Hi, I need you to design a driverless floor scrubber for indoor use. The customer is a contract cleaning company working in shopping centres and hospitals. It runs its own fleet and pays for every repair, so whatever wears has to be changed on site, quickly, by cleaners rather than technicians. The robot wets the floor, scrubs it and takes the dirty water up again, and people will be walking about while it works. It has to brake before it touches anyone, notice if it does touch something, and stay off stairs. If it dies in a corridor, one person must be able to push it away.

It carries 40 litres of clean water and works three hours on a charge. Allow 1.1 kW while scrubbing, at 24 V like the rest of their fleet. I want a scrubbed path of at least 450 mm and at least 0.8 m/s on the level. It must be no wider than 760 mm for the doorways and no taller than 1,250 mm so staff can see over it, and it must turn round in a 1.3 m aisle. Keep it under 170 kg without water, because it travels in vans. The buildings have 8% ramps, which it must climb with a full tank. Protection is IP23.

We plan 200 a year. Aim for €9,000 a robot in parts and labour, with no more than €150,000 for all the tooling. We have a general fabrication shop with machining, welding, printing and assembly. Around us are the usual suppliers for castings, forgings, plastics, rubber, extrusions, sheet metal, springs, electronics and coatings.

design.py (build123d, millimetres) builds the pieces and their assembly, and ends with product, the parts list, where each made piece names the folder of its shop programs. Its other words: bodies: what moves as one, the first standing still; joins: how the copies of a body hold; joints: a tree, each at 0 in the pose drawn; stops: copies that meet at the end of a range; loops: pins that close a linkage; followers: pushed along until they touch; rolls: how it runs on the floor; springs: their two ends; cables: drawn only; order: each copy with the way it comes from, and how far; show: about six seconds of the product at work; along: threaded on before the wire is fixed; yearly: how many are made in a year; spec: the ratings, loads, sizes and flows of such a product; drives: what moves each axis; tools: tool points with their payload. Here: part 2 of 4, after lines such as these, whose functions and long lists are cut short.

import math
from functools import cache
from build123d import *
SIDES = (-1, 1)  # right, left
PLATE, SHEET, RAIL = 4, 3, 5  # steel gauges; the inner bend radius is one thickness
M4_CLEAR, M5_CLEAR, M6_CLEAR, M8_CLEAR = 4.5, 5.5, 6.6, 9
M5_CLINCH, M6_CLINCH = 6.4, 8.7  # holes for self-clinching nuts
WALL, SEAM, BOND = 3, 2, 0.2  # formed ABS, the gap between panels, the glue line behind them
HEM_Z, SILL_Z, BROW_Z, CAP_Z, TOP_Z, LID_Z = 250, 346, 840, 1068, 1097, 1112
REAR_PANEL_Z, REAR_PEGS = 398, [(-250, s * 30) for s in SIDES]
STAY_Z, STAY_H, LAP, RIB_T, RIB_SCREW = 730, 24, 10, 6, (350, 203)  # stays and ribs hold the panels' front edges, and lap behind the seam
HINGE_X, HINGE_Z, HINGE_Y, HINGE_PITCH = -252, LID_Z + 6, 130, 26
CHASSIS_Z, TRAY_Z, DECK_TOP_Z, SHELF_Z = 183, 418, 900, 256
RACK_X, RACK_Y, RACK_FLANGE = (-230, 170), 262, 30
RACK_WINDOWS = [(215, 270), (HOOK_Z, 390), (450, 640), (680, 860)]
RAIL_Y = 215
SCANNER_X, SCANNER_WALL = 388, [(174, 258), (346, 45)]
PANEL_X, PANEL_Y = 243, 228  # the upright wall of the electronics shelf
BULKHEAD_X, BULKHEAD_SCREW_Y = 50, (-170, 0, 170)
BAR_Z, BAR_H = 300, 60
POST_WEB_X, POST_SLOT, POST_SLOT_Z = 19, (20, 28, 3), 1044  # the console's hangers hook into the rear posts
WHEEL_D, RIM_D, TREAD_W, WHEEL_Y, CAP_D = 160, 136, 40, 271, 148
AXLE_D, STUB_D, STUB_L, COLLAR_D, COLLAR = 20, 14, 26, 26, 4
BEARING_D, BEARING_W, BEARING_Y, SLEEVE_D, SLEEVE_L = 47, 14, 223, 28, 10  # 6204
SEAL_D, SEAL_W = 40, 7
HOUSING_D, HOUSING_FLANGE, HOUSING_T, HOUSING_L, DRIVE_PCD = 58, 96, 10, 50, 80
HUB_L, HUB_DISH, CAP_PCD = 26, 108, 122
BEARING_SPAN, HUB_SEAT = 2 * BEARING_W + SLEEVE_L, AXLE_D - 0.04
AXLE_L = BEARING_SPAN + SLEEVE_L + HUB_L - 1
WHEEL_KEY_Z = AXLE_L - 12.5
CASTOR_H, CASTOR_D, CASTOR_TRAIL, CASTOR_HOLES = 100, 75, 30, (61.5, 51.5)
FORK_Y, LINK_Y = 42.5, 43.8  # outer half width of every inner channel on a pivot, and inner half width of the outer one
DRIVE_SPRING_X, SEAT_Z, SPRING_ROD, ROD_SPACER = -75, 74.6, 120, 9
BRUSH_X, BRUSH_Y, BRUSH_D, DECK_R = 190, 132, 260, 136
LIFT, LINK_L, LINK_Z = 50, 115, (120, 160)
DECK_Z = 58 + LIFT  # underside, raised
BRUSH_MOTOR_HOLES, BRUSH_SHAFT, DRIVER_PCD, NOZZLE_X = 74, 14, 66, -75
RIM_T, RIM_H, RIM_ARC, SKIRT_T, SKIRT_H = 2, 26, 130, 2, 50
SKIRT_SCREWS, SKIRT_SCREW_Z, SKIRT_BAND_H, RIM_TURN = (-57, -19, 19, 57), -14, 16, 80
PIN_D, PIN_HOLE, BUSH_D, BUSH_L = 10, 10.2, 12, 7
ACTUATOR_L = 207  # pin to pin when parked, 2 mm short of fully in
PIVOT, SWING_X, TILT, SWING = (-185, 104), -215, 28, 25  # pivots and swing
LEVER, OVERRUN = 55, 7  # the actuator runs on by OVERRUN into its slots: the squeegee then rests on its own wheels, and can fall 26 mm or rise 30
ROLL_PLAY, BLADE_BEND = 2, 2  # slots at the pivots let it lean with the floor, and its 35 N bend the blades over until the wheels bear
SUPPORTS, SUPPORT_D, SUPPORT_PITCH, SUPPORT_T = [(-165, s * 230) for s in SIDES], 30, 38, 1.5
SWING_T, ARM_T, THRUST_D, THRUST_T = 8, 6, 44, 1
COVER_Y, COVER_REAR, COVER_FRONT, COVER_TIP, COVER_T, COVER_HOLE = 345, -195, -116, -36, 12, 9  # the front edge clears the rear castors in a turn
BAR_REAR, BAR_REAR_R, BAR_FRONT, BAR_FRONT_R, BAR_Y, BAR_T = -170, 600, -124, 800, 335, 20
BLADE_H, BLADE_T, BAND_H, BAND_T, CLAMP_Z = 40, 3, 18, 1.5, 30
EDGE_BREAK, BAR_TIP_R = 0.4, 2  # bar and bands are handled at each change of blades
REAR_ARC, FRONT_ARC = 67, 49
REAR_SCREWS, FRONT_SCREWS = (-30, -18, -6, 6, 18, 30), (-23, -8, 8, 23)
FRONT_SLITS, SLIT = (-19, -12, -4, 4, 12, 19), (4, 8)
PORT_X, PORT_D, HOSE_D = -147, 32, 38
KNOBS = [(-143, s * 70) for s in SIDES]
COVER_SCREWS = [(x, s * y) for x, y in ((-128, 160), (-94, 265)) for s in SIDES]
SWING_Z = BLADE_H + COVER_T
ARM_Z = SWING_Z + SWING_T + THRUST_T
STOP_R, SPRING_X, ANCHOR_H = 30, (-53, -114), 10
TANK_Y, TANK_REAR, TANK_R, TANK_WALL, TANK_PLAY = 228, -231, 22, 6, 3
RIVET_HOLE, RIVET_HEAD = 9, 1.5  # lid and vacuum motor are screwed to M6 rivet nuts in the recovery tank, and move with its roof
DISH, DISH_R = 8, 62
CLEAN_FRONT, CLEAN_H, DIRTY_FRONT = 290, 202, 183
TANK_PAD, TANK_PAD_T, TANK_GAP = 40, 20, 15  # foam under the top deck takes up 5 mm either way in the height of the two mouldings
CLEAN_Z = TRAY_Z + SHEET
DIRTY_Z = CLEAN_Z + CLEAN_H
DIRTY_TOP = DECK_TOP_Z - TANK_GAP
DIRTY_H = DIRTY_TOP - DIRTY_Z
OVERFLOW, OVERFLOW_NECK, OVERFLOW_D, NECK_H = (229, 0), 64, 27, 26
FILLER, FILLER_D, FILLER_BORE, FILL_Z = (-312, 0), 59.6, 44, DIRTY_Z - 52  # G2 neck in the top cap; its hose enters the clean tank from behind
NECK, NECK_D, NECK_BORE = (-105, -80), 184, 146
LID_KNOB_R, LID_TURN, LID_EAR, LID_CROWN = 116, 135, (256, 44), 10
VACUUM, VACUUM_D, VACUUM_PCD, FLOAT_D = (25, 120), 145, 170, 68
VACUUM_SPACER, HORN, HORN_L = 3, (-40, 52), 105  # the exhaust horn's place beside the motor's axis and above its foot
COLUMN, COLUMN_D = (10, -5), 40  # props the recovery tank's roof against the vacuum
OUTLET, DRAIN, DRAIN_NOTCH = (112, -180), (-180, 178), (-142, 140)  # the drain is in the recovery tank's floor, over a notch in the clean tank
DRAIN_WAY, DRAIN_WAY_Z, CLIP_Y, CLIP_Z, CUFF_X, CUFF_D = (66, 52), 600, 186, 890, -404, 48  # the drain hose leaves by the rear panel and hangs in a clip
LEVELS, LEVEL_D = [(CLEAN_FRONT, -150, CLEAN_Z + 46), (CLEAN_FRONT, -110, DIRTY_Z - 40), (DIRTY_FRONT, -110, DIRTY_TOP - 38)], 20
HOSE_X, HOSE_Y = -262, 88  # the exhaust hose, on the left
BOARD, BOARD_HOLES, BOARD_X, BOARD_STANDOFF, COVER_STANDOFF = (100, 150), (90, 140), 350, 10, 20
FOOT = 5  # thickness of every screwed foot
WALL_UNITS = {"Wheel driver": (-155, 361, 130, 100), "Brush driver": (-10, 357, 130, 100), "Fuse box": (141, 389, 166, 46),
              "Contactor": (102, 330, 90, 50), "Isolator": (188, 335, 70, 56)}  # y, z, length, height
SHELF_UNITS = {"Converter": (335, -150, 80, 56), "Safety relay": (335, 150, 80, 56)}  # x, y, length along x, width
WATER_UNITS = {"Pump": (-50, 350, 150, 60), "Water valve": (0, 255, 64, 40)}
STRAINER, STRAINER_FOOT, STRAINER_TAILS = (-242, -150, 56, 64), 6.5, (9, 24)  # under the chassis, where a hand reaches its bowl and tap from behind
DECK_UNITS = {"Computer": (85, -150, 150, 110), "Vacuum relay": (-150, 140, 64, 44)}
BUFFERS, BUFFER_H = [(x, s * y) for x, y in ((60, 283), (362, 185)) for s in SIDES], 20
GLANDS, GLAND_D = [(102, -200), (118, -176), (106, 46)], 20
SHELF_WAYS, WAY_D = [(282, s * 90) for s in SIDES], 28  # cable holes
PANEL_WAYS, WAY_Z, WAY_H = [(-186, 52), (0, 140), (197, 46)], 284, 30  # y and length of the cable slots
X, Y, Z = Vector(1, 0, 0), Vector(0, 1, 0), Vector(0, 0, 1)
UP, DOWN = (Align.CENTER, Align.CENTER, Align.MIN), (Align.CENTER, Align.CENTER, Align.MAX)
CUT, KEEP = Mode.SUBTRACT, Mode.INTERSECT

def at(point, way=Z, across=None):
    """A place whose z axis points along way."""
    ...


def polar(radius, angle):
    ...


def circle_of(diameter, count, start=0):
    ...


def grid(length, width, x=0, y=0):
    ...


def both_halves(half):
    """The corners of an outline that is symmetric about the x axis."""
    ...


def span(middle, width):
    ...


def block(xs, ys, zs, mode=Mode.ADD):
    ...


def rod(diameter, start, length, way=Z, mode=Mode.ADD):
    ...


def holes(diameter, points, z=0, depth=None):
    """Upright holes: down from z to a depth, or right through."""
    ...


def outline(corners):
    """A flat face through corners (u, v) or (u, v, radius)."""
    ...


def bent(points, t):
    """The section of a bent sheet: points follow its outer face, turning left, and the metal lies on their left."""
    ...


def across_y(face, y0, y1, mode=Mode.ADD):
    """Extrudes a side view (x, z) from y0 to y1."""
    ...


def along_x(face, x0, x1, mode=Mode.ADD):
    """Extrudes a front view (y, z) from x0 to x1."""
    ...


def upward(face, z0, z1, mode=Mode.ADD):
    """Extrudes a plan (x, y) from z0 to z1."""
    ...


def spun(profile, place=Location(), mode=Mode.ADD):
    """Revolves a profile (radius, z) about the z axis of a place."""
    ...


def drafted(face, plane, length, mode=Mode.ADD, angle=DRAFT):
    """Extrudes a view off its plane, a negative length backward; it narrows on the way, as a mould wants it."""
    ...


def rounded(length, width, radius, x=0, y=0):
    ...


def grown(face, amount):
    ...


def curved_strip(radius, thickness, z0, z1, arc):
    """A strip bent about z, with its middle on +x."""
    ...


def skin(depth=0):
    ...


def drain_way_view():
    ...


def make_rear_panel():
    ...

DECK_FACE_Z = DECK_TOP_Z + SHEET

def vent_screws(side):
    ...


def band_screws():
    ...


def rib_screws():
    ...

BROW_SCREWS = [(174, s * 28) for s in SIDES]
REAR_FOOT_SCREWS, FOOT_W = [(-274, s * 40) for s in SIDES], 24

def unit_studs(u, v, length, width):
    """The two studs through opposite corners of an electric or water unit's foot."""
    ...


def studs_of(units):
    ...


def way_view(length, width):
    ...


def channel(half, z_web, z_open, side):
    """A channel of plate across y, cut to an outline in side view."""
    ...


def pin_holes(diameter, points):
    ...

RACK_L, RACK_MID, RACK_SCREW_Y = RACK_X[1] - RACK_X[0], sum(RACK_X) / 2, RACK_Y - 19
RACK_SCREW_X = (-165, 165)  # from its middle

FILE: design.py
def make_rack_side():
    """A pan with its flanges toward -y; the web's outer face is y = 0."""
    half, bend = RACK_L / 2, 2 * SHEET
    with BuildPart() as side:
        along_x(bent([(-RACK_FLANGE, CHASSIS_Z), (0, CHASSIS_Z), (0, DECK_TOP_Z), (-RACK_FLANGE, DECK_TOP_Z)], SHEET), bend - half, half - bend)
        upward(bent([(half, -RACK_FLANGE), (half, 0), (-half, 0), (-half, -RACK_FLANGE)], SHEET), CHASSIS_Z + bend, DECK_TOP_Z - bend)
        for z0, z1 in RACK_WINDOWS:
            across_y(rounded(RACK_L - 80, z1 - z0, 15, 0, (z0 + z1) / 2), -SHEET, 0, CUT)
        holes(M6_CLINCH, [(x, RACK_SCREW_Y - RACK_Y) for x in RACK_SCREW_X], DECK_TOP_Z, SHEET)
        holes(M8_CLEAR, [(s * (DRIVE_SPRING_X - RACK_MID), RACK_SCREW_Y - RACK_Y) for s in SIDES], CHASSIS_Z + SHEET, SHEET)
        for s in SIDES:
            for hole, z in ((M6_CLINCH, BAR_Z), (M5_CLINCH, STAY_Z)):
                rod(hole, (s * half, RACK_SCREW_Y - RACK_Y, z), SHEET, -s * X, CUT)
    return side.part


def make_tank_tray():
    """Over the electrics it has lips on three sides, so that drips run off behind them."""
    rear, front, side, lip = TANK_REAR - TANK_PLAY - SHEET, CLEAN_FRONT + TANK_PLAY + SHEET, TANK_Y + TANK_PLAY + SHEET, TRAY_Z + 24
    with BuildPart() as tray:
        across_y(bent([(rear, lip), (rear, TRAY_Z), (front, TRAY_Z), (front, lip)], SHEET), -TANK_Y, TANK_Y)
        along_x(bent([(-side, lip), (-side, TRAY_Z), (side, TRAY_Z), (side, lip)], SHEET), RACK_X[1] + 2, front - 2 * SHEET)
        block((RACK_X[0] + 8, RACK_X[1] - 8), span(0, 2 * (RACK_Y - SHEET)), (TRAY_Z, CLEAN_Z))
        block((rear, rear + 3 * SHEET), (-52, 52), (TRAY_Z, lip), CUT)
        upward(rounded(60, 96, 8, rear + 2), TRAY_Z, CLEAN_Z)  # tongue for the rear panel
        holes(8.5, REAR_PEGS)
        holes(44, [OUTLET])
    return tray.part


def make_scanner_wall():
    (x0, y0), (x1, y1) = SCANNER_WALL
    with BuildPart() as wall:
        upward(bent([(x0, -y0), (x1, -y1), (x1, y1), (x0, y0)], SHEET), CHASSIS_Z, SHELF_Z)
        along_x(rounded(44, 16, 7, 0, CHASSIS_Z + 14), x1 - SHEET, x1, CUT)
    return wall.part


def make_electronics_shelf():
    with BuildPart() as shelf:
        across_y(bent([(PANEL_X, TRAY_Z), (PANEL_X, SHELF_Z), (300, SHELF_Z)], SHEET), -PANEL_Y, PANEL_Y)
        upward(outline(both_halves([(300, PANEL_Y), (345, PANEL_Y, 20), (405, 165, 20), (436, 70, 20)])), SHELF_Z, SHELF_Z + SHEET)
        for y, length in PANEL_WAYS:
            along_x(Pos(y, WAY_Z) * way_view(length, WAY_H), PANEL_X, PANEL_X + SHEET, CUT)
        holes(WAY_D, SHELF_WAYS)
        for y, z in studs_of(WALL_UNITS):
            rod(4, (PANEL_X, y, z), SHEET, X, CUT)
        holes(4, studs_of(SHELF_UNITS))
        holes(3, grid(*BOARD_HOLES, BOARD_X))
        holes(M5_CLINCH, band_screws() + rib_screws())
    return shelf.part


def make_bulkhead():
    """Stops the battery, catches the tank tray as it sags under full tanks, and carries the water parts."""
    front = BULKHEAD_X + RACK_FLANGE
    with BuildPart() as bulkhead:
        across_y(bent([(front, TRAY_Z - 1), (BULKHEAD_X, TRAY_Z - 1), (BULKHEAD_X, CHASSIS_Z), (front, CHASSIS_Z)], SHEET), -TANK_Y, TANK_Y - 52)
        holes(M6_CLINCH, [(BULKHEAD_X + 19, y) for y in BULKHEAD_SCREW_Y], CHASSIS_Z + SHEET, SHEET)
        for y, z in studs_of(WATER_UNITS):
            rod(4, (BULKHEAD_X, y, z), SHEET, X, CUT)
        for s in SIDES:
            along_x(rounded(90, 70, 15, s * 110, 255), BULKHEAD_X, BULKHEAD_X + SHEET, CUT)
    return bulkhead.part


def make_battery_bar():
    with BuildPart() as bar:
        upward(rounded(2 * RACK_Y - 12, BAR_H, 8), 0, PLATE)
        holes(M6_CLEAR, [(s * RACK_SCREW_Y, 0) for s in SIDES])
    return bar.part


PAD, PAD_T, PAD_Y = 50, 4, 197


def make_battery_pad():
    """Squeezed to 3 mm, it holds the battery against the bulkhead."""
    with BuildPart() as pad:
        upward(rounded(PAD, PAD, 4), 0, PAD_T)
    return pad.part


def deck_panel_screws():
    return vent_screws(-1) + vent_screws(1) + REAR_FOOT_SCREWS + BROW_SCREWS


def top_deck_screws():
    return [(RACK_MID + x, s * RACK_SCREW_Y) for x in RACK_SCREW_X for s in SIDES]


def vacuum_screws():
    return [(VACUUM[0] + x, VACUUM[1] + y) for x, y in circle_of(VACUUM_PCD, 3)]


def lid_knobs():
    return [(NECK[0] + x, NECK[1] + y) for x, y in circle_of(2 * LID_KNOB_R, 2, LID_TURN)]


def make_top_deck():
    """Holds the tanks down between its lips, and carries the computer and the upper panels. Tank lid and vacuum motor stand clear in its openings."""
    rear, front, top = TANK_REAR - TANK_PLAY - SHEET, DIRTY_FRONT + TANK_PLAY + SHEET, DECK_TOP_Z + SHEET
    lip, root = DIRTY_TOP - TANK_R, rear + 2 * SHEET
    with BuildPart() as deck:
        across_y(bent([(front, lip), (front, top), (100, top)], SHEET), -190, 190)
        for s in SIDES:
            across_y(bent([(-200, top), (rear, top), (rear, lip)], SHEET), s * 166, s * 206)
        upward(outline(both_halves([(-288, 160, 10), (root, 160), (root, RACK_Y, 10), (150, RACK_Y, 10), (front - 2 * SHEET, 215), (front - 2 * SHEET, 190)])), DECK_TOP_Z, top)
        for s in SIDES:  # suction and exhaust hoses
            upward(rounded(100, 48, 15, root - 44, s * NECK[1]), DECK_TOP_Z, top, CUT)
        holes(NECK_D + 20, [NECK])
        upward(Pos(*NECK) * Rot(0, 0, LID_TURN) * grown(rounded(*LID_EAR, 14), 5), DECK_TOP_Z, top, CUT)
        holes(VACUUM_PCD + 30, [VACUUM])
        holes(M6_CLEAR, top_deck_screws())
        holes(M5_CLINCH, deck_panel_screws())
        holes(4, studs_of(DECK_UNITS))
    return deck.part


def make_tank_pad():
    with BuildPart() as pad:
        upward(rounded(TANK_PAD, TANK_PAD, 4), 0, TANK_PAD_T)
    return pad.part


def make_cap_post():
    """The origin lies under the middle of its two screws."""
    height = TOP_Z - WALL - DECK_TOP_Z - SHEET
    with BuildPart() as post:
        across_y(bent([(-12, 0), (POST_WEB_X, 0), (POST_WEB_X, height), (-12, height)], RAIL), -HINGE_PITCH / 2 - 10, HINGE_PITCH / 2 + 10)
        along_x(rounded(*POST_SLOT, 0, POST_SLOT_Z - DECK_FACE_Z), POST_WEB_X - RAIL, POST_WEB_X, CUT)
        holes(5, [(0, s * HINGE_PITCH / 2) for s in SIDES], height, RAIL)
    return post.part


# ======== Wheel unit; z points outward along the axle
AXLE_PROFILE = [(0, -COLLAR - STUB_L), (STUB_D / 2 - 0.52, -COLLAR - STUB_L), (STUB_D / 2 - 0.02, -COLLAR - STUB_L + 0.5), (STUB_D / 2 - 0.02, -COLLAR), (COLLAR_D / 2, -COLLAR), (COLLAR_D / 2, 0),
                (AXLE_D / 2, 0), (AXLE_D / 2, BEARING_SPAN), (HUB_SEAT / 2, BEARING_SPAN + 1), (HUB_SEAT / 2, AXLE_L - 1), (HUB_SEAT / 2 - 1, AXLE_L), (0, AXLE_L)]
AXLE_TAP = 20
KEYWAYS = [(AXLE_D, 6, 20, 3.5, WHEEL_KEY_Z), (STUB_D, 5, 16, 3, -COLLAR - STUB_L / 2)]  # shaft, width, length, depth, middle; DIN 6885


def key_place(shaft, width, length, depth, middle):
    return at((shaft / 2 - depth, 0, middle), X, Z)


def make_axle():
    with BuildPart() as axle:
        spun(AXLE_PROFILE)
        holes(8, [(0, 0)], AXLE_L, AXLE_TAP)
        holes(6.8, [(0, 0)], AXLE_L, AXLE_TAP + 5)
        for keyway in KEYWAYS:
            with BuildSketch(key_place(*keyway)):
                SlotOverall(keyway[2], keyway[1])
            extrude(amount=10, mode=CUT)
    return axle.part


SEAT_L = BEARING_Y - RAIL_Y - RAIL + BEARING_SPAN
HOUSING_OUTSIDE = [(HOUSING_FLANGE / 2, 0), (HOUSING_FLANGE / 2, HOUSING_T), (HOUSING_D / 2, HOUSING_T), (HOUSING_D / 2, HOUSING_L - 1), (HOUSING_D / 2 - 1, HOUSING_L)]
HOUSING_BORE = [(BEARING_D / 2 + 0.8, 0), (BEARING_D / 2, 0.8), (BEARING_D / 2, SEAT_L), (SEAL_D / 2, SEAT_L), (SEAL_D / 2, HOUSING_L)]


def make_bearing_housing():
    with BuildPart() as housing:
        spun(HOUSING_OUTSIDE + HOUSING_BORE[::-1])
        holes(M6_CLEAR, circle_of(DRIVE_PCD, 4, 45))
    return housing.part


SLEEVE_BORE = AXLE_D + 0.1
SLEEVE_OUTSIDE = [(SLEEVE_D / 2 - 0.5, 0), (SLEEVE_D / 2, 0.5), (SLEEVE_D / 2, SLEEVE_L - 0.5), (SLEEVE_D / 2 - 0.5, SLEEVE_L)]


def make_sleeve():
    """One parts the inner rings; the other runs in the lip seal."""
    with BuildPart() as sleeve:
        spun([(SLEEVE_BORE / 2, 0), *SLEEVE_OUTSIDE, (SLEEVE_BORE / 2, SLEEVE_L)])
    return sleeve.part


HUB_KEYWAY, CAP_TAP = (6, AXLE_D / 2 + 2.8), 10  # width and reach, DIN 6885


def make_wheel_hub():
    with BuildPart() as hub:
        spun([(AXLE_D / 2, 0.5), (AXLE_D / 2 + 0.5, 0), (RIM_D / 2, 0), (RIM_D / 2, TREAD_W), (HUB_DISH / 2, TREAD_W), (HUB_DISH / 2, HUB_L), (AXLE_D / 2, HUB_L)])
        block((0, HUB_KEYWAY[1]), span(0, HUB_KEYWAY[0]), (0, HUB_L), CUT)
        holes(4, circle_of(CAP_PCD, 3, 30), TREAD_W, CAP_TAP)
        holes(3.3, circle_of(CAP_PCD, 3, 30), TREAD_W, CAP_TAP + 3)
    return hub.part


def make_tyre():
    with BuildPart() as tyre:
        spun([(RIM_D / 2, 0), (WHEEL_D / 2, 0, 4), (WHEEL_D / 2, TREAD_W, 4), (RIM_D / 2, TREAD_W)])
    return tyre.part


def make_wheel_cap():
    with BuildPart() as cap:
        spun([(0, 2.7), (40, 2.2, 300), (HUB_DISH / 2 - 2, 1.4), (HUB_DISH / 2, 0), (CAP_D / 2, 0), (CAP_D / 2, 3, 2), (40, 5.2, 300), (0, 5.7)])
        holes(M4_CLEAR, circle_of(CAP_PCD, 3, 30))
        holes(8.5, circle_of(CAP_PCD, 3, 30), 10, 7.5)
    return cap.part


# ======== Brush deck, about the middle of its underside
def brush_motor_screws():
    return [p for s in SIDES for p in grid(BRUSH_MOTOR_HOLES, BRUSH_MOTOR_HOLES, 0, s * BRUSH_Y)]


def make_deck_plate():
    with BuildPart() as deck:
        with BuildSketch():
            with Locations((0, -BRUSH_Y), (0, BRUSH_Y)):
                Circle(DECK_R)
            Rectangle(200, 2 * BRUSH_Y)
            add(rounded(120, 2 * FORK_Y + 50, 15, 122), mode=CUT)  # clears the links and the front castor
        extrude(amount=PLATE)
        holes(40.4, [(0, s * BRUSH_Y) for s in SIDES])
        holes(M6_CLEAR, brush_motor_screws())
        holes(12, [(NOZZLE_X, s * BRUSH_Y) for s in SIDES])
    return deck.part


DECK_PINS = [z + LIFT / 2 - DECK_Z for z in LINK_Z]


def make_deck_tower():
    top = DECK_PINS[1] + 14
    with BuildPart() as tower:
        channel(FORK_Y, PLATE, top, [(-40, PLATE), (22, PLATE), (22, top, 12), (-16, top, 12), (-40, PLATE + 24)])
        pin_holes(PIN_HOLE, [(0, z) for z in DECK_PINS])
    return tower.part


def make_deck_link():
    """Two arms and a web in one piece; the front pivot is the origin."""
    web = (-LINK_L + 38, -30)
    with BuildPart() as link:
        channel(LINK_Y + PLATE, 21, -12, [(-LINK_L - 12, -12, 11), (12, -12, 11), (12, 12, 11), (web[1], 12), (web[1], 21), (web[0], 21), (web[0], 12), (-LINK_L - 12, 12, 11)])
        pin_holes(BUSH_D, [(0, 0), (-LINK_L, 0)])
    return link.part


def clamped_strip(screw_z, radius, thickness, z0, z1, arc, screws, slits=(), edge_r=0):
    with BuildPart() as strip:
        curved_strip(radius, thickness, z0, z1, arc)
        if edge_r:
            fillet(strip.edges(), edge_r)
        for angle in screws:
            rod(M5_CLEAR, (*polar(radius - 2, angle), screw_z), thickness + 4, Vector(polar(1, angle)), CUT)
        for angle in slits:
            with Locations(Rot(0, 0, angle) * Pos(radius, 0, z0)):
                Box(20, SLIT[0], 2 * SLIT[1], mode=CUT)
    return strip.part


DECK_RIM = (DECK_R - RIM_T, RIM_T, -RIM_H, 0, RIM_ARC, SKIRT_SCREWS)
SPLASH_SKIRT = (DECK_R, SKIRT_T, -SKIRT_H - 6, -6, RIM_ARC, SKIRT_SCREWS)
SKIRT_BAND = (DECK_R + SKIRT_T, BAND_T, *span(SKIRT_SCREW_Z, SKIRT_BAND_H), RIM_ARC, SKIRT_SCREWS)


def make_deck_rim():
    return clamped_strip(SKIRT_SCREW_Z, *DECK_RIM)


def make_splash_skirt():
    return clamped_strip(SKIRT_SCREW_Z, *SPLASH_SKIRT)


def make_skirt_band():
    return clamped_strip(SKIRT_SCREW_Z, *SKIRT_BAND)


DRIVER_D, DRIVER_T, PILOT_D, PILOT_L, DOWEL_HOLE, MAGNET_HOLE = 86, 12, 40, 14, 7.98, 15.1
DRIVER_Z = -4  # its top, under the deck
DRIVER_KEYWAY, BRUSH_MAGNET = (5, BRUSH_SHAFT / 2 + 2.3), (15, 5)  # width and reach, DIN 6885


def make_brush_hub():
    """Its pilot centres the brush, three dowels turn it and three magnets hold it up."""
    end = -DRIVER_T - PILOT_L
    with BuildPart() as hub:
        spun([(BRUSH_SHAFT / 2, -0.5), (BRUSH_SHAFT / 2 + 0.5, 0), (DRIVER_D / 2, 0), (DRIVER_D / 2, -DRIVER_T), (PILOT_D / 2, -DRIVER_T), (PILOT_D / 2, end + 2), (PILOT_D / 2 - 2, end), (BRUSH_SHAFT / 2, end)])
        block((0, DRIVER_KEYWAY[1]), span(0, DRIVER_KEYWAY[0]), (end, 0), CUT)
        holes(DOWEL_HOLE, circle_of(DRIVER_PCD, 3))
        holes(MAGNET_HOLE, circle_of(DRIVER_PCD, 3, 60), BRUSH_MAGNET[1] - DRIVER_T, BRUSH_MAGNET[1])
    return hub.part


# ======== Squeegee
def lever_point(angle):
    """The actuator's pin on the arm, with the arm raised by an angle."""
    run, rise = polar(LEVER, 90 + TILT / 2 - angle)
    return PIVOT[0] + run, PIVOT[1] + rise


ARM_PIVOT, ARM_LEVER = [(x - SWING_X, z) for x, z in (PIVOT, lever_point(0))]
ARM_X = (-62, ARM_PIVOT[0] + 15)


def make_squeegee_arm():
    """The arm's floor, welded between its two cheeks."""
    with BuildPart() as arm:
        block(ARM_X, span(0, 2 * (FORK_Y - PLATE)), (ARM_Z, ARM_Z + ARM_T))
        holes(BUSH_D, [(0, 0)])
        holes(5, [(SPRING_X[0], 0)])
        with BuildSketch(Plane.XY.offset(ARM_Z)):  # the stop screw's head runs in this slot
            with BuildLine(mode=Mode.PRIVATE) as path:
                CenterArc((0, 0), STOP_R, 180 - SWING + 0.55, 2 * SWING - 1.1)
            SlotArc(path.edge(), 10.6)
        extrude(amount=ARM_T, mode=CUT)
    return arm.part


def make_arm_cheek():
    (rear, front), (x, z) = ARM_X, ARM_LEVER
    with BuildPart() as cheek:
        upward(outline([(rear, ARM_Z), (front, ARM_Z), (front, ARM_PIVOT[1], 20), (x + 12, z + 13, 10), (x - 12, z + 13, 10), (-8, ARM_Z + 36, 15), (rear, ARM_Z + 26, 6)]), 0, PLATE)
        holes(PIN_HOLE, [ARM_LEVER])
        with BuildSketch(), Locations((ARM_PIVOT[0], ARM_PIVOT[1] - ROLL_PLAY / 2)):
            SlotOverall(PIN_HOLE + ROLL_PLAY, PIN_HOLE, rotation=90)
        extrude(amount=PLATE, mode=CUT)
    return cheek.part


def make_swing_plate():
    """The knobs sit in open slots: a caught squeegee pulls out to the rear before anything bends."""
    with BuildPart() as plate:
        upward(outline(both_halves([(PORT_X - 27, 50, 20), (KNOBS[1][0] - 14, KNOBS[1][1] + 15, 10), (KNOBS[1][0] + 16, KNOBS[1][1] + 15, 10), (-70, 32, 60), (22, 24, 18)])), 0, SWING_T)
        holes(8, [(0, 0)])
        holes(PORT_D, [(PORT_X, 0)])
        holes(M6_CLEAR, KNOBS)
        for x, y in KNOBS:
            block((x - 40, x), span(y, M6_CLEAR), (0, SWING_T), CUT)
        holes(6, [(-STOP_R, 0)])
        holes(5, [(SPRING_X[1], 0)])
    return plate.part


def make_thrust_disc():
    return washer(THRUST_D, PIN_HOLE, THRUST_T)


SPIGOT_L, SPIGOT_WALL = 40, 2


def make_hose_spigot():
    with BuildPart() as spigot:
        Cylinder(HOSE_D / 2, SPIGOT_L, align=UP)
        Hole(HOSE_D / 2 - SPIGOT_WALL)
    return spigot.part


def support_screws():
    return [(x + s * SUPPORT_PITCH / 2, y) for x, y in SUPPORTS for s in SIDES]


def make_squeegee_cover():
    """Cream plate over the blades; its ends fend the squeegee off walls."""
    with BuildPart() as cover:
        with BuildSketch() as plan:
            with BuildLine():
                ThreePointArc((COVER_TIP, -COVER_Y), (COVER_FRONT, 0), (COVER_TIP, COVER_Y))
                Polyline((COVER_TIP, COVER_Y), (COVER_REAR, COVER_Y), (COVER_REAR, -COVER_Y), (COVER_TIP, -COVER_Y))
            make_face()
            fillet(plan.vertices(), 10)
        extrude(amount=COVER_T)
        holes(PORT_D, [(PORT_X, 0)])
        holes(COVER_HOLE, KNOBS + COVER_SCREWS)  # room for the plastic to grow
        holes(M6_CLEAR, support_screws())
    return cover.part


REAR_CENTRE = Pos(BAR_REAR + BAR_REAR_R, 0) * Rot(0, 0, 180)  # the blades' centres, with x toward the blade
FRONT_CENTRE = Pos(BAR_FRONT + BAR_FRONT_R, 0) * Rot(0, 0, 180)
CLAMP_TAP = 9


def clamp_places(rear, out=0):
    """Radial screws on the bar's rear or front face, facing away from it."""
    centre, radius, angles, way = (REAR_CENTRE, BAR_REAR_R, REAR_SCREWS, 1) if rear else (FRONT_CENTRE, BAR_FRONT_R, FRONT_SCREWS, -1)
    return [centre * Rot(0, 0, a) * at((radius + way * out, 0, CLAMP_Z), way * X) for a in angles]


def bar_plan():
    with BuildSketch() as plan:
        with Locations(REAR_CENTRE):
            Circle(BAR_REAR_R)
        with Locations(FRONT_CENTRE):
            Circle(BAR_FRONT_R, mode=CUT)
        Rectangle(600, 2 * BAR_Y, mode=KEEP)
        fillet(plan.vertices().filter_by(lambda corner: abs(corner.Y) > BAR_Y - 1), BAR_TIP_R)
    return plan.face()


def make_squeegee_bar():
    """Crescent between the blades: the roof of the suction chamber."""
    with BuildPart() as bar:
        upward(bar_plan(), BLADE_H - BAR_T, BLADE_H)
        chamfer(bar.edges().filter_by(Plane.XY), EDGE_BREAK)
        holes(PORT_D, [(PORT_X, 0)])
        holes(6, KNOBS + COVER_SCREWS)
        with Locations(*clamp_places(True, 1), *clamp_places(False, 1)):
            Cylinder(2.5, CLAMP_TAP + 1, align=DOWN, mode=CUT)
            Cylinder(2.1, CLAMP_TAP + 4, align=DOWN, mode=CUT)
    return bar.part


REAR_BLADE = (BAR_REAR_R, BLADE_T, -BLADE_BEND, BLADE_H, REAR_ARC, REAR_SCREWS)
FRONT_BLADE = (BAR_FRONT_R - BLADE_T, BLADE_T, -BLADE_BEND, BLADE_H, FRONT_ARC, FRONT_SCREWS, FRONT_SLITS)
REAR_BAND = (BAR_REAR_R + BLADE_T, BAND_T, *span(CLAMP_Z, BAND_H), REAR_ARC, REAR_SCREWS)
FRONT_BAND = (BAR_FRONT_R - BLADE_T - BAND_T, BAND_T, *span(CLAMP_Z, BAND_H), FRONT_ARC, FRONT_SCREWS)


def make_rear_blade():
    return clamped_strip(CLAMP_Z, *REAR_BLADE)


def make_front_blade():  # slits let the water into the suction chamber
    return clamped_strip(CLAMP_Z, *FRONT_BLADE)


def make_rear_band():
    return clamped_strip(CLAMP_Z, *REAR_BAND, edge_r=EDGE_BREAK)


def make_front_band():
    return clamped_strip(CLAMP_Z, *FRONT_BAND, edge_r=EDGE_BREAK)


RAISED = Pos(PIVOT[0], 0, PIVOT[1]) * Rot(0, TILT, 0) * Pos(SWING_X - PIVOT[0], 0, -PIVOT[1])
SPRING_ENDS = [(RAISED * Pos(x, 0, z + ANCHOR_H)).position for x, z in zip(SPRING_X, (ARM_Z + ARM_T, SWING_Z + SWING_T))]
SPRING_D, SPRING_WIRE, SPRING_HOOK, SPRING_COILS, SPRING_FREE = 12, 1.6, 3, 22, 38
SPRING_L = (SPRING_ENDS[1] - SPRING_ENDS[0]).length - 2 * SPRING_HOOK


def make_centring_spring():
    with BuildPart() as spring:
        Cylinder(SPRING_D / 2, SPRING_L, align=UP)
        Hole(SPRING_D / 2 - SPRING_WIRE)
    return spring.part


# ======== Tanks, rotationally moulded, with their bottom on z = 0
def tank_body(front, height, neck, neck_d, depth):
    """The outside, or at a depth of one wall the inside: a rounded box with a neck, fluted sides and dished top and bottom."""
    length, top, r, clean = front - TANK_REAR, height - depth, neck_d / 2 - depth, front == CLEAN_FRONT
    flutes = [(TANK_REAR + length * k / 3 + run, TANK_Y - sink, 40) for k in (1, 2) for run, sink in ((-40, 0), (-16, DISH), (16, DISH), (40, 0))]
    corners = both_halves([(TANK_REAR, TANK_Y, TANK_R + 4), *flutes, (front, TANK_Y, TANK_R + 4)])
    places = grid(length / 2, TANK_Y - 40, TANK_REAR + length / 2)
    if clean:
        corners[:1] = [(TANK_REAR, DRAIN_NOTCH[1], TANK_R + 4), (*DRAIN_NOTCH, 20), (DRAIN_NOTCH[0], TANK_Y, TANK_R + 4)]
        places[1] = (places[1][0] + 32, places[1][1] - 14)
    plan = outline(corners)
    dishes = [at((*p, 0), -Z) for p in places] + [at((*p, height)) for p in places if math.dist(p, neck) > neck_d / 2 + 80 and (clean or math.dist(p, VACUUM) > 140)]
    with BuildPart() as body:
        upward(grown(plan, -depth) if depth else plan, depth, top)
        fillet(body.edges().filter_by(Plane.XY), TANK_R - depth)
        spun([(0, top - 1), (r + 6.5 + depth, top - 1), (r + 6.5 + depth, top), (r, top, 6 + depth), (r, top + NECK_H, 8 - depth), (0, top + NECK_H)], Pos(*neck))
        for place in dishes:
            spun([(0, 1), (0, -DISH - depth), (DISH_R - 12 + 0.3 * depth, -DISH - depth, 12 + depth), (DISH_R + 0.3 * depth, -depth, 12 - depth), (DISH_R + 8, -depth), (DISH_R + 8, 1)], place, CUT)
        if not clean:
            waist, mouth, rim = COLUMN_D / 2 + depth, COLUMN_D / 2 + 3 + depth, COLUMN_D / 2 + 17
            spun([(0, -1), (rim, -1), (rim, depth), (mouth, depth, 13 - depth), (waist, height / 2 - 20), (waist, height / 2 + 20), (mouth, top, 13 - depth), (rim, top), (rim, height + 1), (0, height + 1)], Pos(*COLUMN), CUT)
    return body.part


CLEAN_TANK, DIRTY_TANK = (CLEAN_FRONT, CLEAN_H, OVERFLOW, OVERFLOW_NECK), (DIRTY_FRONT, DIRTY_H, NECK, NECK_D)
OUTLET_D, ELBOW_D = 21, 42

def make_clean_tank():
    with BuildPart() as tank:
        add(tank_body(*CLEAN_TANK, 0))
        add(tank_body(*CLEAN_TANK, TANK_WALL), mode=CUT)
        holes(OVERFLOW_D, [OVERFLOW], CLEAN_H + NECK_H, 2 * TANK_WALL)
        holes(OUTLET_D, [OUTLET], 2 * TANK_WALL, 2 * TANK_WALL)  # G1/2 tank outlet
        rod(ELBOW_D, (TANK_REAR, FILLER[1], FILL_Z - CLEAN_Z), 2 * TANK_WALL, X, CUT)
        for x, y, z in LEVELS[:2]:
            rod(LEVEL_D, (x, y, z - CLEAN_Z), 2 * TANK_WALL, -X, CUT)
    return tank.part


def make_recovery_tank():
    with BuildPart() as tank:
        add(tank_body(*DIRTY_TANK, 0))
        add(tank_body(*DIRTY_TANK, TANK_WALL), mode=CUT)
        holes(NECK_BORE, [NECK], DIRTY_H + NECK_H, 2 * TANK_WALL)
        holes(FLOAT_D, [VACUUM], DIRTY_H, 2 * TANK_WALL)
        holes(RIVET_HOLE, vacuum_screws() + lid_knobs(), DIRTY_H, 2 * TANK_WALL)
        holes(ELBOW_D, [DRAIN], 2 * TANK_WALL, 2 * TANK_WALL)
        x, y, z = LEVELS[2]
        rod(LEVEL_D, (x, y, z - DIRTY_Z), 2 * TANK_WALL, -X, CUT)
    return tank.part


GASKET_T, SQUEEZE = 6, 2  # closed-cell EPDM sponge; gaskets and pads are drawn as cut, before they are squeezed
VACUUM_GASKET_T = RIVET_HEAD + VACUUM_SPACER + SQUEEZE
LID_GASKET, VACUUM_GASKET = (NECK_D - 2, NECK_BORE + 8), (128, 90)
LID_SKIRT = NECK_H + GASKET_T - SQUEEZE - RIVET_HEAD
TANK_LID_Z = DIRTY_TOP + RIVET_HEAD + LID_SKIRT


def make_tank_lid():
    """Two knobs draw its ears down on the tank's rivet nuts, and the vacuum adds to that. The suction hose enters through its crown, above any water."""
    r, foot, seat = NECK_D / 2 + 1, NECK_BORE / 2, ELBOW_D / 2 + 10
    with BuildPart() as lid:
        drafted(rounded(*LID_EAR, 14), Plane.XY.offset(-LID_SKIRT), WALL)
        holes(2 * r + 4, [(0, 0)])
        holes(M6_CLEAR, circle_of(2 * LID_KNOB_R, 2))
        spun([(0, LID_CROWN), (seat, LID_CROWN, 10), (foot, 0, 13), (r, 0, 2), (r + 1, -LID_SKIRT), (r + 1 + WALL, -LID_SKIRT), (r + WALL, WALL, 2 + WALL), (foot + 0.4, WALL, 10),
              (seat + 0.4, LID_CROWN + WALL, 13), (0, LID_CROWN + WALL)])
        holes(ELBOW_D, [(0, 0)])
    return lid.part


def washer(outside, bore, thickness):
    with BuildPart() as ring_:
        Cylinder(outside / 2, thickness, align=UP)
        Hole(bore / 2)
    return ring_.part


def make_lid_gasket():
    return washer(*LID_GASKET, GASKET_T)


def make_vacuum_gasket():
    return washer(*VACUUM_GASKET, VACUUM_GASKET_T)


SOUND_SLEEVE, SLEEVE_TURN = (103, 10, 0, 75, 326), 22


def make_sound_sleeve():
    """A foam wall round the vacuum motor's fan, open where the exhaust horn passes."""
    with BuildPart() as sleeve:
        curved_strip(*SOUND_SLEEVE)
    return sleeve.part


BOARD_T, BOARD_R = 1.6, 3


def make_control_board():
    with BuildPart() as board:
        upward(rounded(*BOARD, BOARD_R), 0, BOARD_T)
        holes(3.2, grid(*BOARD_HOLES))
    return board.part


BOARD_COVER_T = 2


def make_board_cover():
    """Keeps drips off the board."""
    with BuildPart() as cover:
        upward(rounded(BOARD[0] + 10, BOARD[1] + 10, 6), 0, BOARD_COVER_T)
        holes(3.4, grid(*BOARD_HOLES))
    return cover.part


SCREW_HEADS = {3: (5.5, 3, 2.5), 4: (7, 4, 3), 5: (8.5, 5, 4), 6: (10, 6, 5), 8: (13, 8, 6)}  # ISO 4762: diameter, height, key
BUTTON_HEADS = {4: (7.6, 2.2, 2.5), 5: (9.5, 2.75, 3), 6: (10.5, 3.3, 4)}  # ISO 7380


def hexagon(flats, z0, z1, mode=Mode.ADD, x=0, y=0):
    upward(outline([(x + u, y + v) for u, v in circle_of(flats / math.cos(math.radians(30)), 6)]), z0, z1, mode)


def shank(d, length):
    return [(0, -length), (d / 2 - 0.1 * d, -length), (d / 2, 0.1 * d - length), (d / 2, 0)]


@cache
def make_cap_screw(d=6, length=10):
    head, height, key = SCREW_HEADS[d]
    with BuildPart() as screw:
        spun([*shank(d, length), (head / 2, 0), (head / 2, 0.9 * height), (0.45 * head, height), (0, height)])
        hexagon(key, 0.45 * height, height, CUT)
    return screw.part


@cache
def make_button_screw(d=5, length=8):
    head, height, key = BUTTON_HEADS[d]
    with BuildPart() as screw:
        spun([*shank(d, length), (head / 2, 0), (head / 2, 0.15 * height), (0.38 * head, 0.7 * height), (0.24 * head, height), (0, height)])
        hexagon(key, 0.35 * height, height, CUT)
    return screw.part


def make_tapping_screw():  # 4.2 x 16
    with BuildPart() as screw:
        spun([(0, -16), (0.4, -16), (2.1, -12.6), (2.1, 0), (4, 0), (4, 2), (2.6, 3.5), (0, 3.5)])
        block((-2, 2), (-0.5, 0.5), (1.5, 4), CUT)
        block((-0.5, 0.5), (-2, 2), (1.5, 4), CUT)
    return screw.part


@cache
def make_shoulder_screw(shoulder=100):
    """ISO 7379, 10 mm with M8; the head bears on z = 0."""
    with BuildPart() as screw:
        spun([(0, -shoulder - 13), (3.3, -shoulder - 13), (4, -shoulder - 12.3), (4, -shoulder), (PIN_D / 2 - 0.02, -shoulder), (PIN_D / 2 - 0.02, 0), (8, 0), (8, 6.3), (7.3, 7), (0, 7)])
        hexagon(5, 2.8, 7, CUT)
    return screw.part


@cache
def make_lock_nut(d=8):  # ISO 10511
    flats, body, height = {4: (7, 3.2, 5), 5: (8, 4.7, 6.2), 6: (10, 5.2, 7), 8: (13, 6.8, 9.2)}[d]
    with BuildPart() as nut:
        hexagon(flats, 0, body)
        rod(0.93 * flats, (0, 0, 0), height)
        Hole(d / 2)
    return nut.part


@cache
def make_stud(d=4, length=16):
    """Self-clinching; its head lies flush with the sheet's far face, z = 0."""
    with BuildPart() as stud:
        spun([(0, 0), (d / 2, 0), (d / 2, length - 0.1 * d), (0.4 * d, length), (0, length)])
    return stud.part


@cache
def make_clinch_nut(d=5):
    shank_d, body, height = {5: (M5_CLINCH, 8.7, 2), 6: (M6_CLINCH, 11, 4)}[d]
    with BuildPart() as nut:
        spun([(d / 2, -0.9), (shank_d / 2, -0.9), (shank_d / 2, 0), (body / 2, 0), (body / 2, height), (d / 2, height)])
    return nut.part


RIVET_THREAD = (-10, -21)


def make_rivet_nut():  # drawn before it is set, without the collar that it folds behind the wall
    top, end = RIVET_THREAD
    with BuildPart() as nut:
        spun([(0, end - 1.5), (RIVET_HOLE / 2, end - 1.5), (RIVET_HOLE / 2, 0), (6.5, 0), (6.5, RIVET_HEAD), (3.6, RIVET_HEAD), (3.6, top), (3, top), (3, end), (0, end)])
    return nut.part


def make_lid_pull():
    """A dish with a folding ring, on an M8 stud."""
    with BuildPart() as pull:
        spun([*shank(8, 10), (22, 0), (21, 3), (18, 3), (17.5, 1), (0, 1)])
        spun([(13, 1), (16, 1), (16, 3, 0.9), (13, 3, 0.9)])
    return pull.part


def make_gland():
    with BuildPart() as gland:
        hexagon(24, 0, 4)
        spun([(0, -9), (GLAND_D / 2, -9), (GLAND_D / 2, 8), (13, 8), (13, 22), (9.5, 29), (0, 29)])
        Hole(6.3)
    return gland.part


@cache
def make_grommet(length=WAY_D, width=WAY_D):
    """Rubber edging in a hole or slot of 3 mm sheet."""
    with BuildPart() as grommet:
        for margin, z0, z1, mode in ((0, 0, SHEET, Mode.ADD), (2.5, -1.5, 0, Mode.ADD), (2.5, SHEET, SHEET + 1.5, Mode.ADD), (-1.5, -2, 5, CUT)):
            upward(grown(way_view(length, width), margin), z0, z1, mode)
    return grommet.part


def make_hose_edging():
    with BuildPart() as edging:
        along_x(grown(drain_way_view(), 2.5), -400, -200)
        along_x(grown(drain_way_view(), -1.5), -400, -200, CUT)
        add(skin(-1.5), mode=KEEP)
        add(skin(WALL + 1.5), mode=CUT)
        add(make_rear_panel(), mode=CUT)
    return edging.part


def make_bush():
    with BuildPart() as bush:
        spun([(PIN_D / 2 + 0.02, 1 - BUSH_L), (BUSH_D / 2 - 0.4, 1 - BUSH_L), (BUSH_D / 2, 1.8 - BUSH_L), (BUSH_D / 2, 0), (9, 0), (9, 1), (PIN_D / 2 + 0.02, 1)])
    return bush.part


def make_inner_ring():
    return washer(28.6, AXLE_D, BEARING_W)


def make_outer_ring():
    return washer(BEARING_D, 29.2, BEARING_W)


def make_lip_seal():
    with BuildPart() as seal:
        spun([(SEAL_D / 2, 0), (SEAL_D / 2, SEAL_W), (SLEEVE_D / 2 + 0.8, SEAL_W), (SLEEVE_D / 2, 2), (SLEEVE_D / 2 + 1, 1), (SLEEVE_D / 2 + 2, SEAL_W - 1.5), (SEAL_D / 2 - 1.3, SEAL_W - 1.5), (SEAL_D / 2 - 1.3, 0)])
    return seal.part


@cache
def make_key(width=6, length=20):
    with BuildPart() as key:
        with BuildSketch():
            SlotOverall(length, width)
        extrude(amount=width)
    return key.part


DRIVE_L, DRIVE_PILOT = 186, BEARING_Y - RAIL_Y - 0.2
RELEASE_X, RELEASE_Y = 80, 62
LEVER_SWITCH, LEVER_SWITCH_X = (16, 10, 8), -38  # the brake's hand lever holds this microswitch shut until it is pulled


def make_drive_case():
    """Planetary gearbox, brushless motor, brake and encoder in line; the flange is z = 0."""
    with BuildPart() as case:
        spun([(14.5, DRIVE_PILOT), (14.5, -34), (0, -34), (0, -DRIVE_L), (27, -DRIVE_L, 3), (27, -168), (36, -168, 2), (36, -138), (40, -138, 2), (40, -70), (45, -70, 2), (45, 0),
              (BEARING_D / 2 - 0.03, 0), (BEARING_D / 2 - 0.03, DRIVE_PILOT - 0.6), (BEARING_D / 2 - 0.6, DRIVE_PILOT)])
        holes(6, circle_of(DRIVE_PCD, 4, 45), 0, 14)
        block((-54, -30), (-12, 12), (-128, -96))  # sealed plug
        block((-RELEASE_X - 6, -30), (-5, 5), span(RELEASE_Y - RAIL_Y, 4))  # the brake's hand lever, drawn in one with the case
        with Locations((LEVER_SWITCH_X, 0, RELEASE_Y - RAIL_Y + 2)):
            Box(*LEVER_SWITCH, align=UP)
    return case.part


def make_drive_output():
    top = BEARING_Y - RAIL_Y - COLLAR - 0.5
    with BuildPart() as output:
        spun([(0, -33.9), (14.4, -33.9), (14.4, top), (STUB_D / 2, top), (STUB_D / 2, top - STUB_L - 1), (0, top - STUB_L - 1)])
        block((0, STUB_D / 2 + 2.3), span(0, 5), (top - STUB_L - 1, top), CUT)
    return output.part


def make_castor_plate():
    with BuildPart() as plate:
        upward(rounded(77, 67, 6), -2.5, 0)
        holes(M6_CLEAR, grid(*CASTOR_HOLES))
        spun([(0, -2.5), (18, -2.5), (23, -11.3), (5, -11.3), (5, -14.2), (7.5, -14.2), (6, -16.5), (0, -16.5)])
    return plate.part


CASTOR_AXLE = (-CASTOR_TRAIL, 0, CASTOR_D / 2 - CASTOR_H)


def make_castor_fork():
    x, _, z = CASTOR_AXLE
    with BuildPart() as fork:
        along_x(bent([(18.5, -80), (18.5, -11.5), (-18.5, -11.5), (-18.5, -80)], 2.5), -60, 40)
        across_y(outline([(25, -11.5), (-25, -11.5), (x - 13, z - 10, 8), (x + 6, z - 10, 8), (25, -22)]), -20, 20, KEEP)
        holes(10.2, [(0, 0)])
        rod(8, (x, -19.5, z), 39, Y)
    return fork.part


def make_castor_wheel():
    with BuildPart() as wheel:
        spun([(4.1, -15.8), (9, -15.8), (9, -8), (26, -8), (28, -12.5), (CASTOR_D / 2, -12.5, 4), (CASTOR_D / 2, 12.5, 4), (28, 12.5), (26, 8), (9, 8), (9, 15.8), (4.1, 15.8)], at(CASTOR_AXLE, Y))
    return wheel.part


def make_support_fork():
    """The small fixed castor under the squeegee's cover; the origin lies on the floor."""
    axle = SUPPORT_D / 2
    with BuildPart() as fork:
        along_x(bent([(8.5, axle - 6), (8.5, BLADE_H), (-8.5, BLADE_H), (-8.5, axle - 6)], SUPPORT_T), -10, 10)
        upward(rounded(SUPPORT_PITCH + 14, 17, 4), BLADE_H - SUPPORT_T, BLADE_H)
        holes(M6_CLEAR, circle_of(SUPPORT_PITCH, 2))
        rod(5, (0, -9.5, axle), 19, Y)
    return fork.part


def make_support_wheel():
    with BuildPart() as wheel:
        spun([(2.6, -6.8), (5, -6.8), (5, -6), (SUPPORT_D / 2, -6, 3), (SUPPORT_D / 2, 6, 3), (5, 6), (5, 6.8), (2.6, 6.8)], at((0, 0, SUPPORT_D / 2), Y))
    return wheel.part


BRUSH_MOTOR_H = 168


def make_brush_motor_case():
    with BuildPart() as case:
        upward(rounded(90, 90, 8), 0, 8)
        spun([(0, 8), (41, 8), (41, 66), (39, 66), (39, 150), (34, 150), (34, BRUSH_MOTOR_H, 4), (0, BRUSH_MOTOR_H)])
        rod(40, (0, 0, 0), PLATE, -Z)
        holes(20.2, [(0, 0)], 40, 50)
        holes(M6_CLEAR, grid(BRUSH_MOTOR_HOLES, BRUSH_MOTOR_HOLES))
        block((-12, 12), (-9, 9), (BRUSH_MOTOR_H, BRUSH_MOTOR_H + 12))  # sealed plug
    return case.part


BRUSH_SHAFT_END = DRIVER_Z - DRIVER_T - PILOT_L + 1 - PLATE


def make_brush_motor_shaft():
    """With its key, as supplied."""
    shoulder = DRIVER_Z - PLATE
    with BuildPart() as shaft:
        spun([(0, 39.9), (10, 39.9), (10, shoulder), (BRUSH_SHAFT / 2 - 0.02, shoulder), (BRUSH_SHAFT / 2 - 0.02, BRUSH_SHAFT_END + 0.6), (BRUSH_SHAFT / 2 - 0.6, BRUSH_SHAFT_END), (0, BRUSH_SHAFT_END)])
        block((4, BRUSH_SHAFT / 2 + 2), span(0, 4.96), (BRUSH_SHAFT_END + 2, shoulder - 3))
        holes(6, [(0, 0)], BRUSH_SHAFT_END + 18, 18)
    return shaft.part


BRUSH_BACK, BRISTLE = 17, 25


def make_brush():
    """Moulded disc with a water trough and a steel ring for the magnets, over 24 blocks of bristles; its top is z = 0."""
    with BuildPart() as brush:
        spun([(82, -BRUSH_BACK), (BRUSH_D / 2 - 7, -BRUSH_BACK), (BRUSH_D / 2, -BRUSH_BACK - BRISTLE), (82, -BRUSH_BACK - BRISTLE)])
        with PolarLocations(105, 24), Locations((0, 0, -BRUSH_BACK - 3)):
            Box(60, 3, BRISTLE, align=DOWN, mode=CUT)
        spun([(PILOT_D / 2 + 0.3, 0), (58, 0), (62, -8), (88, -8), (92, 0), (BRUSH_D / 2 - 14, 0), (BRUSH_D / 2 - 6, -8), (BRUSH_D / 2 - 6, -BRUSH_BACK), (PILOT_D / 2 + 0.3, -BRUSH_BACK)])
        holes(8.6, circle_of(DRIVER_PCD, 3), 0, 14)
        holes(10, circle_of(-2 * NOZZLE_X, 12))
    return brush.part


def make_dowel(diameter=8, length=24):
    with BuildPart() as dowel:
        Cylinder(diameter / 2, length, align=UP)
        chamfer(dowel.edges().filter_by(GeomType.CIRCLE), diameter / 12)
    return dowel.part


@cache
def make_magnet(diameter=10, height=3):
    with BuildPart() as magnet:
        Cylinder(diameter / 2, height, align=UP)
    return magnet.part


def make_actuator_housing():
    """The rear pin is the origin and lies along y; the rod points up, and the motor lies toward -x."""
    with BuildPart() as housing:
        upward(rounded(82, 44, 21, -19), 14.5, 44)
        across_y(outline([(-10, 16), (-10, -10, 9), (10, -10, 9), (10, 16)]), -10, 10)
        spun([(0, 44), (16.5, 44), (16.5, 172), (18, 172), (18, 186), (0, 186)])
        spun([(0, 44), (17, 44), (17, 102, 3), (0, 102)], Pos(-38, 0))
        holes(20.3, [(0, 0)], 186, 144)
        pin_holes(PIN_HOLE, [(0, 0)])
    return housing.part


def make_actuator_rod():
    with BuildPart() as ram:
        spun([(0, 46), (10, 46), (10, ACTUATOR_L + 9), (8, ACTUATOR_L + 11), (0, ACTUATOR_L + 11)])
        pin_holes(PIN_HOLE, [(0, ACTUATOR_L)])
    return ram.part


def make_buffer():
    with BuildPart() as buffer:
        Cylinder(10, BUFFER_H, align=UP)
        holes(6, [(0, 0)], 8, 8)
        holes(6, [(0, 0)], BUFFER_H, 8)
    return buffer.part


def make_spring_anchor():
    with BuildPart() as anchor:
        hexagon(8, 0, 3)
        spun([*shank(5, ARM_T), (2.5, ANCHOR_H - 1.5), (1.6, ANCHOR_H), (2.5, ANCHOR_H + 1.5), (2.5, ANCHOR_H + 4), (0, ANCHOR_H + 4)])
    return anchor.part


KNOB_STUD, LID_KNOB_STUD = 30, 25


def make_star_knob(stud=KNOB_STUD):
    with BuildPart() as knob:
        with BuildSketch(Plane.XY.offset(10)) as star:
            Circle(16)
            with PolarLocations(18, 7):
                Circle(4.8, mode=CUT)
            fillet(star.vertices(), 1.9)
        extrude(amount=11)
        spun([*shank(6, stud), (6, 0), (6, 10), (0, 10)])
    return knob.part


BATTERY = (277, 460, 230)
BATTERY_PLUG = (202, 310)  # y, z on its front face


def make_battery():
    length, width, height = BATTERY
    with BuildPart() as battery:
        upward(rounded(length, width, 8), 0, height)
        block(span(0, length + 2), (-90, 90), span(height - 40, 26), CUT)
        block(span(0, length - 36), (-90, 90), span(height - 40, 26))  # hand holds
        block((length / 2 - 14, length / 2), span(BATTERY_PLUG[0], 36), span(BATTERY_PLUG[1] - CHASSIS_Z, 60), CUT)  # sunk power socket
    return battery.part


def footed(length, width, thickness=FOOT):
    """The foot of a unit, with the holes for its two studs; the unit stands on z = 0."""
    upward(rounded(length, width, 3), 0, thickness)
    holes(M4_CLEAR, unit_studs(0, 0, length, width))


def boxed(size, height, fins=0):
    """A unit in a case on its foot, with a row of plugs along its -y side."""
    length, width = size[2:]
    with BuildPart() as unit:
        footed(length, width)
        upward(rounded(length - 26, width - 10, 2, 0, 5), FOOT, height)
        block(span(0, length - 36), (-width / 2 + 1, -width / 2 + 10), (FOOT, FOOT + 14))
        for k in range(fins):
            block(span((k - (fins - 1) / 2) * 11, 6), (-width / 2 + 16, width), (height - 7, height), CUT)
    return unit.part


def make_wheel_driver():
    return boxed(WALL_UNITS["Wheel driver"], 36, 8)


def make_brush_driver():
    return boxed(WALL_UNITS["Brush driver"], 36, 8)


def make_contactor():
    return boxed(WALL_UNITS["Contactor"], 56)


def make_vacuum_relay():
    return boxed(DECK_UNITS["Vacuum relay"], 32)


def make_fuse_box():
    return boxed(WALL_UNITS["Fuse box"], 30)


def make_isolator():
    with BuildPart() as isolator:
        add(boxed(WALL_UNITS["Isolator"], 40))
        rod(34, (0, 5, 40), 6)
        block((-4, 4), (-14, 24), (46, 60))
    return isolator.part


def make_converter():
    return boxed(SHELF_UNITS["Converter"], 26, 4)


def make_safety_relay():
    return boxed(SHELF_UNITS["Safety relay"], 40)


def make_computer():
    return boxed(DECK_UNITS["Computer"], 52, 10)


def tail(start, way, length=20, diameter=10):
    """A hose tail with its waterway."""
    rod(diameter, start, length, way)
    rod(diameter - 3, start, length, way, CUT)


WATER_X = 28  # waterways above the bulkhead


def make_strainer():
    """Its foot is z = 0; it hangs with the bowl down, and both tails point along +y."""
    beside, below = STRAINER_TAILS
    with BuildPart() as strainer:
        footed(*STRAINER[2:], STRAINER_FOOT)
        upward(rounded(34, 38, 6), FOOT, 36)
        spun([(0, 36), (18, 36), (18, 44), (16, 44), (15, 76, 6), (0, 76)])
        for s in SIDES:
            tail((s * beside, 19, below), Y, 18)
        rod(10, (-17, 0, below), 7, -X)
        block((-28, -24), (-18, 6), span(below, 8))  # tap, shut to clean the screen; drawn open and in one with its body
    return strainer.part


def make_pump():
    with BuildPart() as pump:
        footed(*WATER_UNITS["Pump"][2:])
        rod(46, (-20, 0, WATER_X - 1), 76, X)
        block((-58, -20), (-27, 27), (FOOT, 54))
        tail((56, 0, WATER_X), X, 16)
        tail((-58, 0, WATER_X), -X, 16)
    return pump.part


def make_water_valve():
    """Inlet on its +x side; an outlet for each brush below."""
    with BuildPart() as valve:
        footed(*WATER_UNITS["Water valve"][2:])
        block((-16, 16), (-34, 14), (FOOT, 44))
        rod(30, (0, 14, WATER_X), 34, Y)
        tail((16, 0, WATER_X), X, 16)
        for s in SIDES:
            tail((s * 16, -24, WATER_X), s * X, 16)
    return valve.part


def make_nozzle():
    with BuildPart() as nozzle:
        hexagon(17, 0, 5)
        rod(12, (0, 0, 0), 9, -Z)
        rod(10, (0, 0, 5), 20)
        Hole(3.5)
    return nozzle.part


OUTLET_L = 34


def make_tank_outlet():
    """Pushed into the tank's floor in its own rubber seal."""
    with BuildPart() as outlet:
        spun([(0, TANK_WALL + 2), (OUTLET_D / 2, TANK_WALL + 2), (OUTLET_D / 2, 0), (16, 0), (16, -3), (8, -3), (8, -12), (5, -12), (5, -OUTLET_L), (0, -OUTLET_L)])
        Hole(3.5)
    return outlet.part


ELBOW_OUT, ELBOW_DROP = TANK_REAR - HOSE_X, 56


def make_tank_elbow(seat=ELBOW_D, hose=HOSE_D):
    """Pushed into the tank's wall in its own rubber seal; the tail points along -y."""
    r = seat / 2
    with BuildPart() as elbow:
        spun([(0, -TANK_WALL - 2), (r, -TANK_WALL - 2), (r, 0), (r + 6, 0), (r + 6, 4), (r, 4), (r, ELBOW_OUT + r, 0.6 * r), (0, ELBOW_OUT + r)])
        rod(hose, (0, 0, ELBOW_OUT), ELBOW_DROP, -Y)
        holes(seat - 8, [(0, 0)], ELBOW_OUT + r - 5, 80)
        rod(0.84 * hose, (0, 0, ELBOW_OUT), ELBOW_DROP, -Y, CUT)
    return elbow.part


DIFFUSER_TAIL, CUFF_L, FILLER_L = 28, 76, 70


def make_exhaust_diffuser():
    """Pushed through the chassis in its own rubber seal; its slots spread the air sideways."""
    r = ELBOW_D / 2
    with BuildPart() as diffuser:
        spun([(0, -52), (r, -52, 3), (r, 0), (r + 5, 0), (r + 5, 3), (HOSE_D / 2, 3), (HOSE_D / 2, DIFFUSER_TAIL), (PORT_D / 2, DIFFUSER_TAIL), (PORT_D / 2, -49), (0, -49)])
        with PolarLocations(r, 6), Locations((0, 0, -30)):
            Box(14, 9, 38, mode=CUT)
    return diffuser.part


def make_drain_cuff():
    """The drain hose's end with its screw cap, drawn in one; simplified. Its collar lies on the clip, z = 0."""
    r = CUFF_D / 2
    with BuildPart() as cuff:
        spun([(21, 26 - CUFF_L), (r, 26 - CUFF_L), (r, 0), (r + 4, 0), (r + 4, 26, 3), (0, 26), (0, 22), (21, 22)])
    return cuff.part


def make_filler_neck():
    r = FILLER_D / 2
    with BuildPart() as neck:
        spun([(FILLER_BORE / 2, 4), (r + 7, 4, 2), (r + 7, 0), (r, 0), (r, -20), (FILLER_BORE / 2 + 3, -20), (HOSE_D / 2, -40), (HOSE_D / 2, -FILLER_L), (PORT_D / 2, -FILLER_L), (PORT_D / 2, -40), (FILLER_BORE / 2, -19)])
    return neck.part


def make_release_handle():
    """Pulled and turned, it holds both brakes off; drawn in one with its bush."""
    with BuildPart() as handle:
        spun([(0, -34), (3.5, -34), (3.5, -16), (5, -16), (5, 0), (8, 0), (8, 4), (3, 4), (3, 26), (0, 26)])
        upward(rounded(14, 50, 6), 22, 34)
    return handle.part


def make_panel_nut(thread, flats, height):
    with BuildPart() as nut:
        hexagon(flats, 0, height)
        Hole(thread / 2)
    return nut.part


def make_level_switch():
    with BuildPart() as switch:
        spun([(0, -62), (8.5, -62), (8.5, -24), (5, -24), (5, -12), (LEVEL_D / 2, -9), (LEVEL_D / 2, 0), (13, 0), (13, 4), (7, 4), (7, 12), (0, 12)])
    return switch.part


def make_filler_cap():
    with BuildPart() as cap:
        spun([(0, -2), (FILLER_BORE / 2 - 3, -2), (FILLER_BORE / 2 - 3, -12), (FILLER_BORE / 2 - 1, -12), (FILLER_BORE / 2, -9), (FILLER_BORE / 2, 0), (FILLER_D / 2 + 4, 0), (FILLER_D / 2 + 4, 8, 3), (0, 8)])
    return cap.part


def make_debris_basket():
    r = NECK_BORE / 2 - 1
    with BuildPart() as basket:
        spun([(0, -150), (r - 6, -150), (r, 0), (r + 4, 0), (r + 4, 1), (r - 0.8, 1), (r - 6.8, -149.2), (0, -149.2)])
        with PolarLocations(r - 2, 24), Locations((0, 0, -60)):  # the air leaves by these slots
            Box(12, 4, 90, mode=CUT)
        holes(6, circle_of(100, 16) + circle_of(60, 10), -140, 20)
    return basket.part


def make_float_shutoff():
    """A ball in a screen cage; it shuts the motor's inlet when the tank is full."""
    r = FLOAT_D / 2
    with BuildPart() as cage:
        spun([(0, -96), (r, -96, 6), (r, -9), (r + 0.5, -TANK_WALL - 0.4), (r, -TANK_WALL - 0.4), (r, 0), (r + 9, 0), (r + 9, 3), (20, 3), (20, 0), (r - 2, -8), (r - 2, -94, 4), (0, -94)])
        with PolarLocations(r, 8), Locations((0, 0, -50)):
            Box(12, 14, 84, mode=CUT)
        with Locations((0, 0, -70)):
            Sphere(25)
    return cage.part


VACUUM_LUG, VACUUM_H = 7, 160
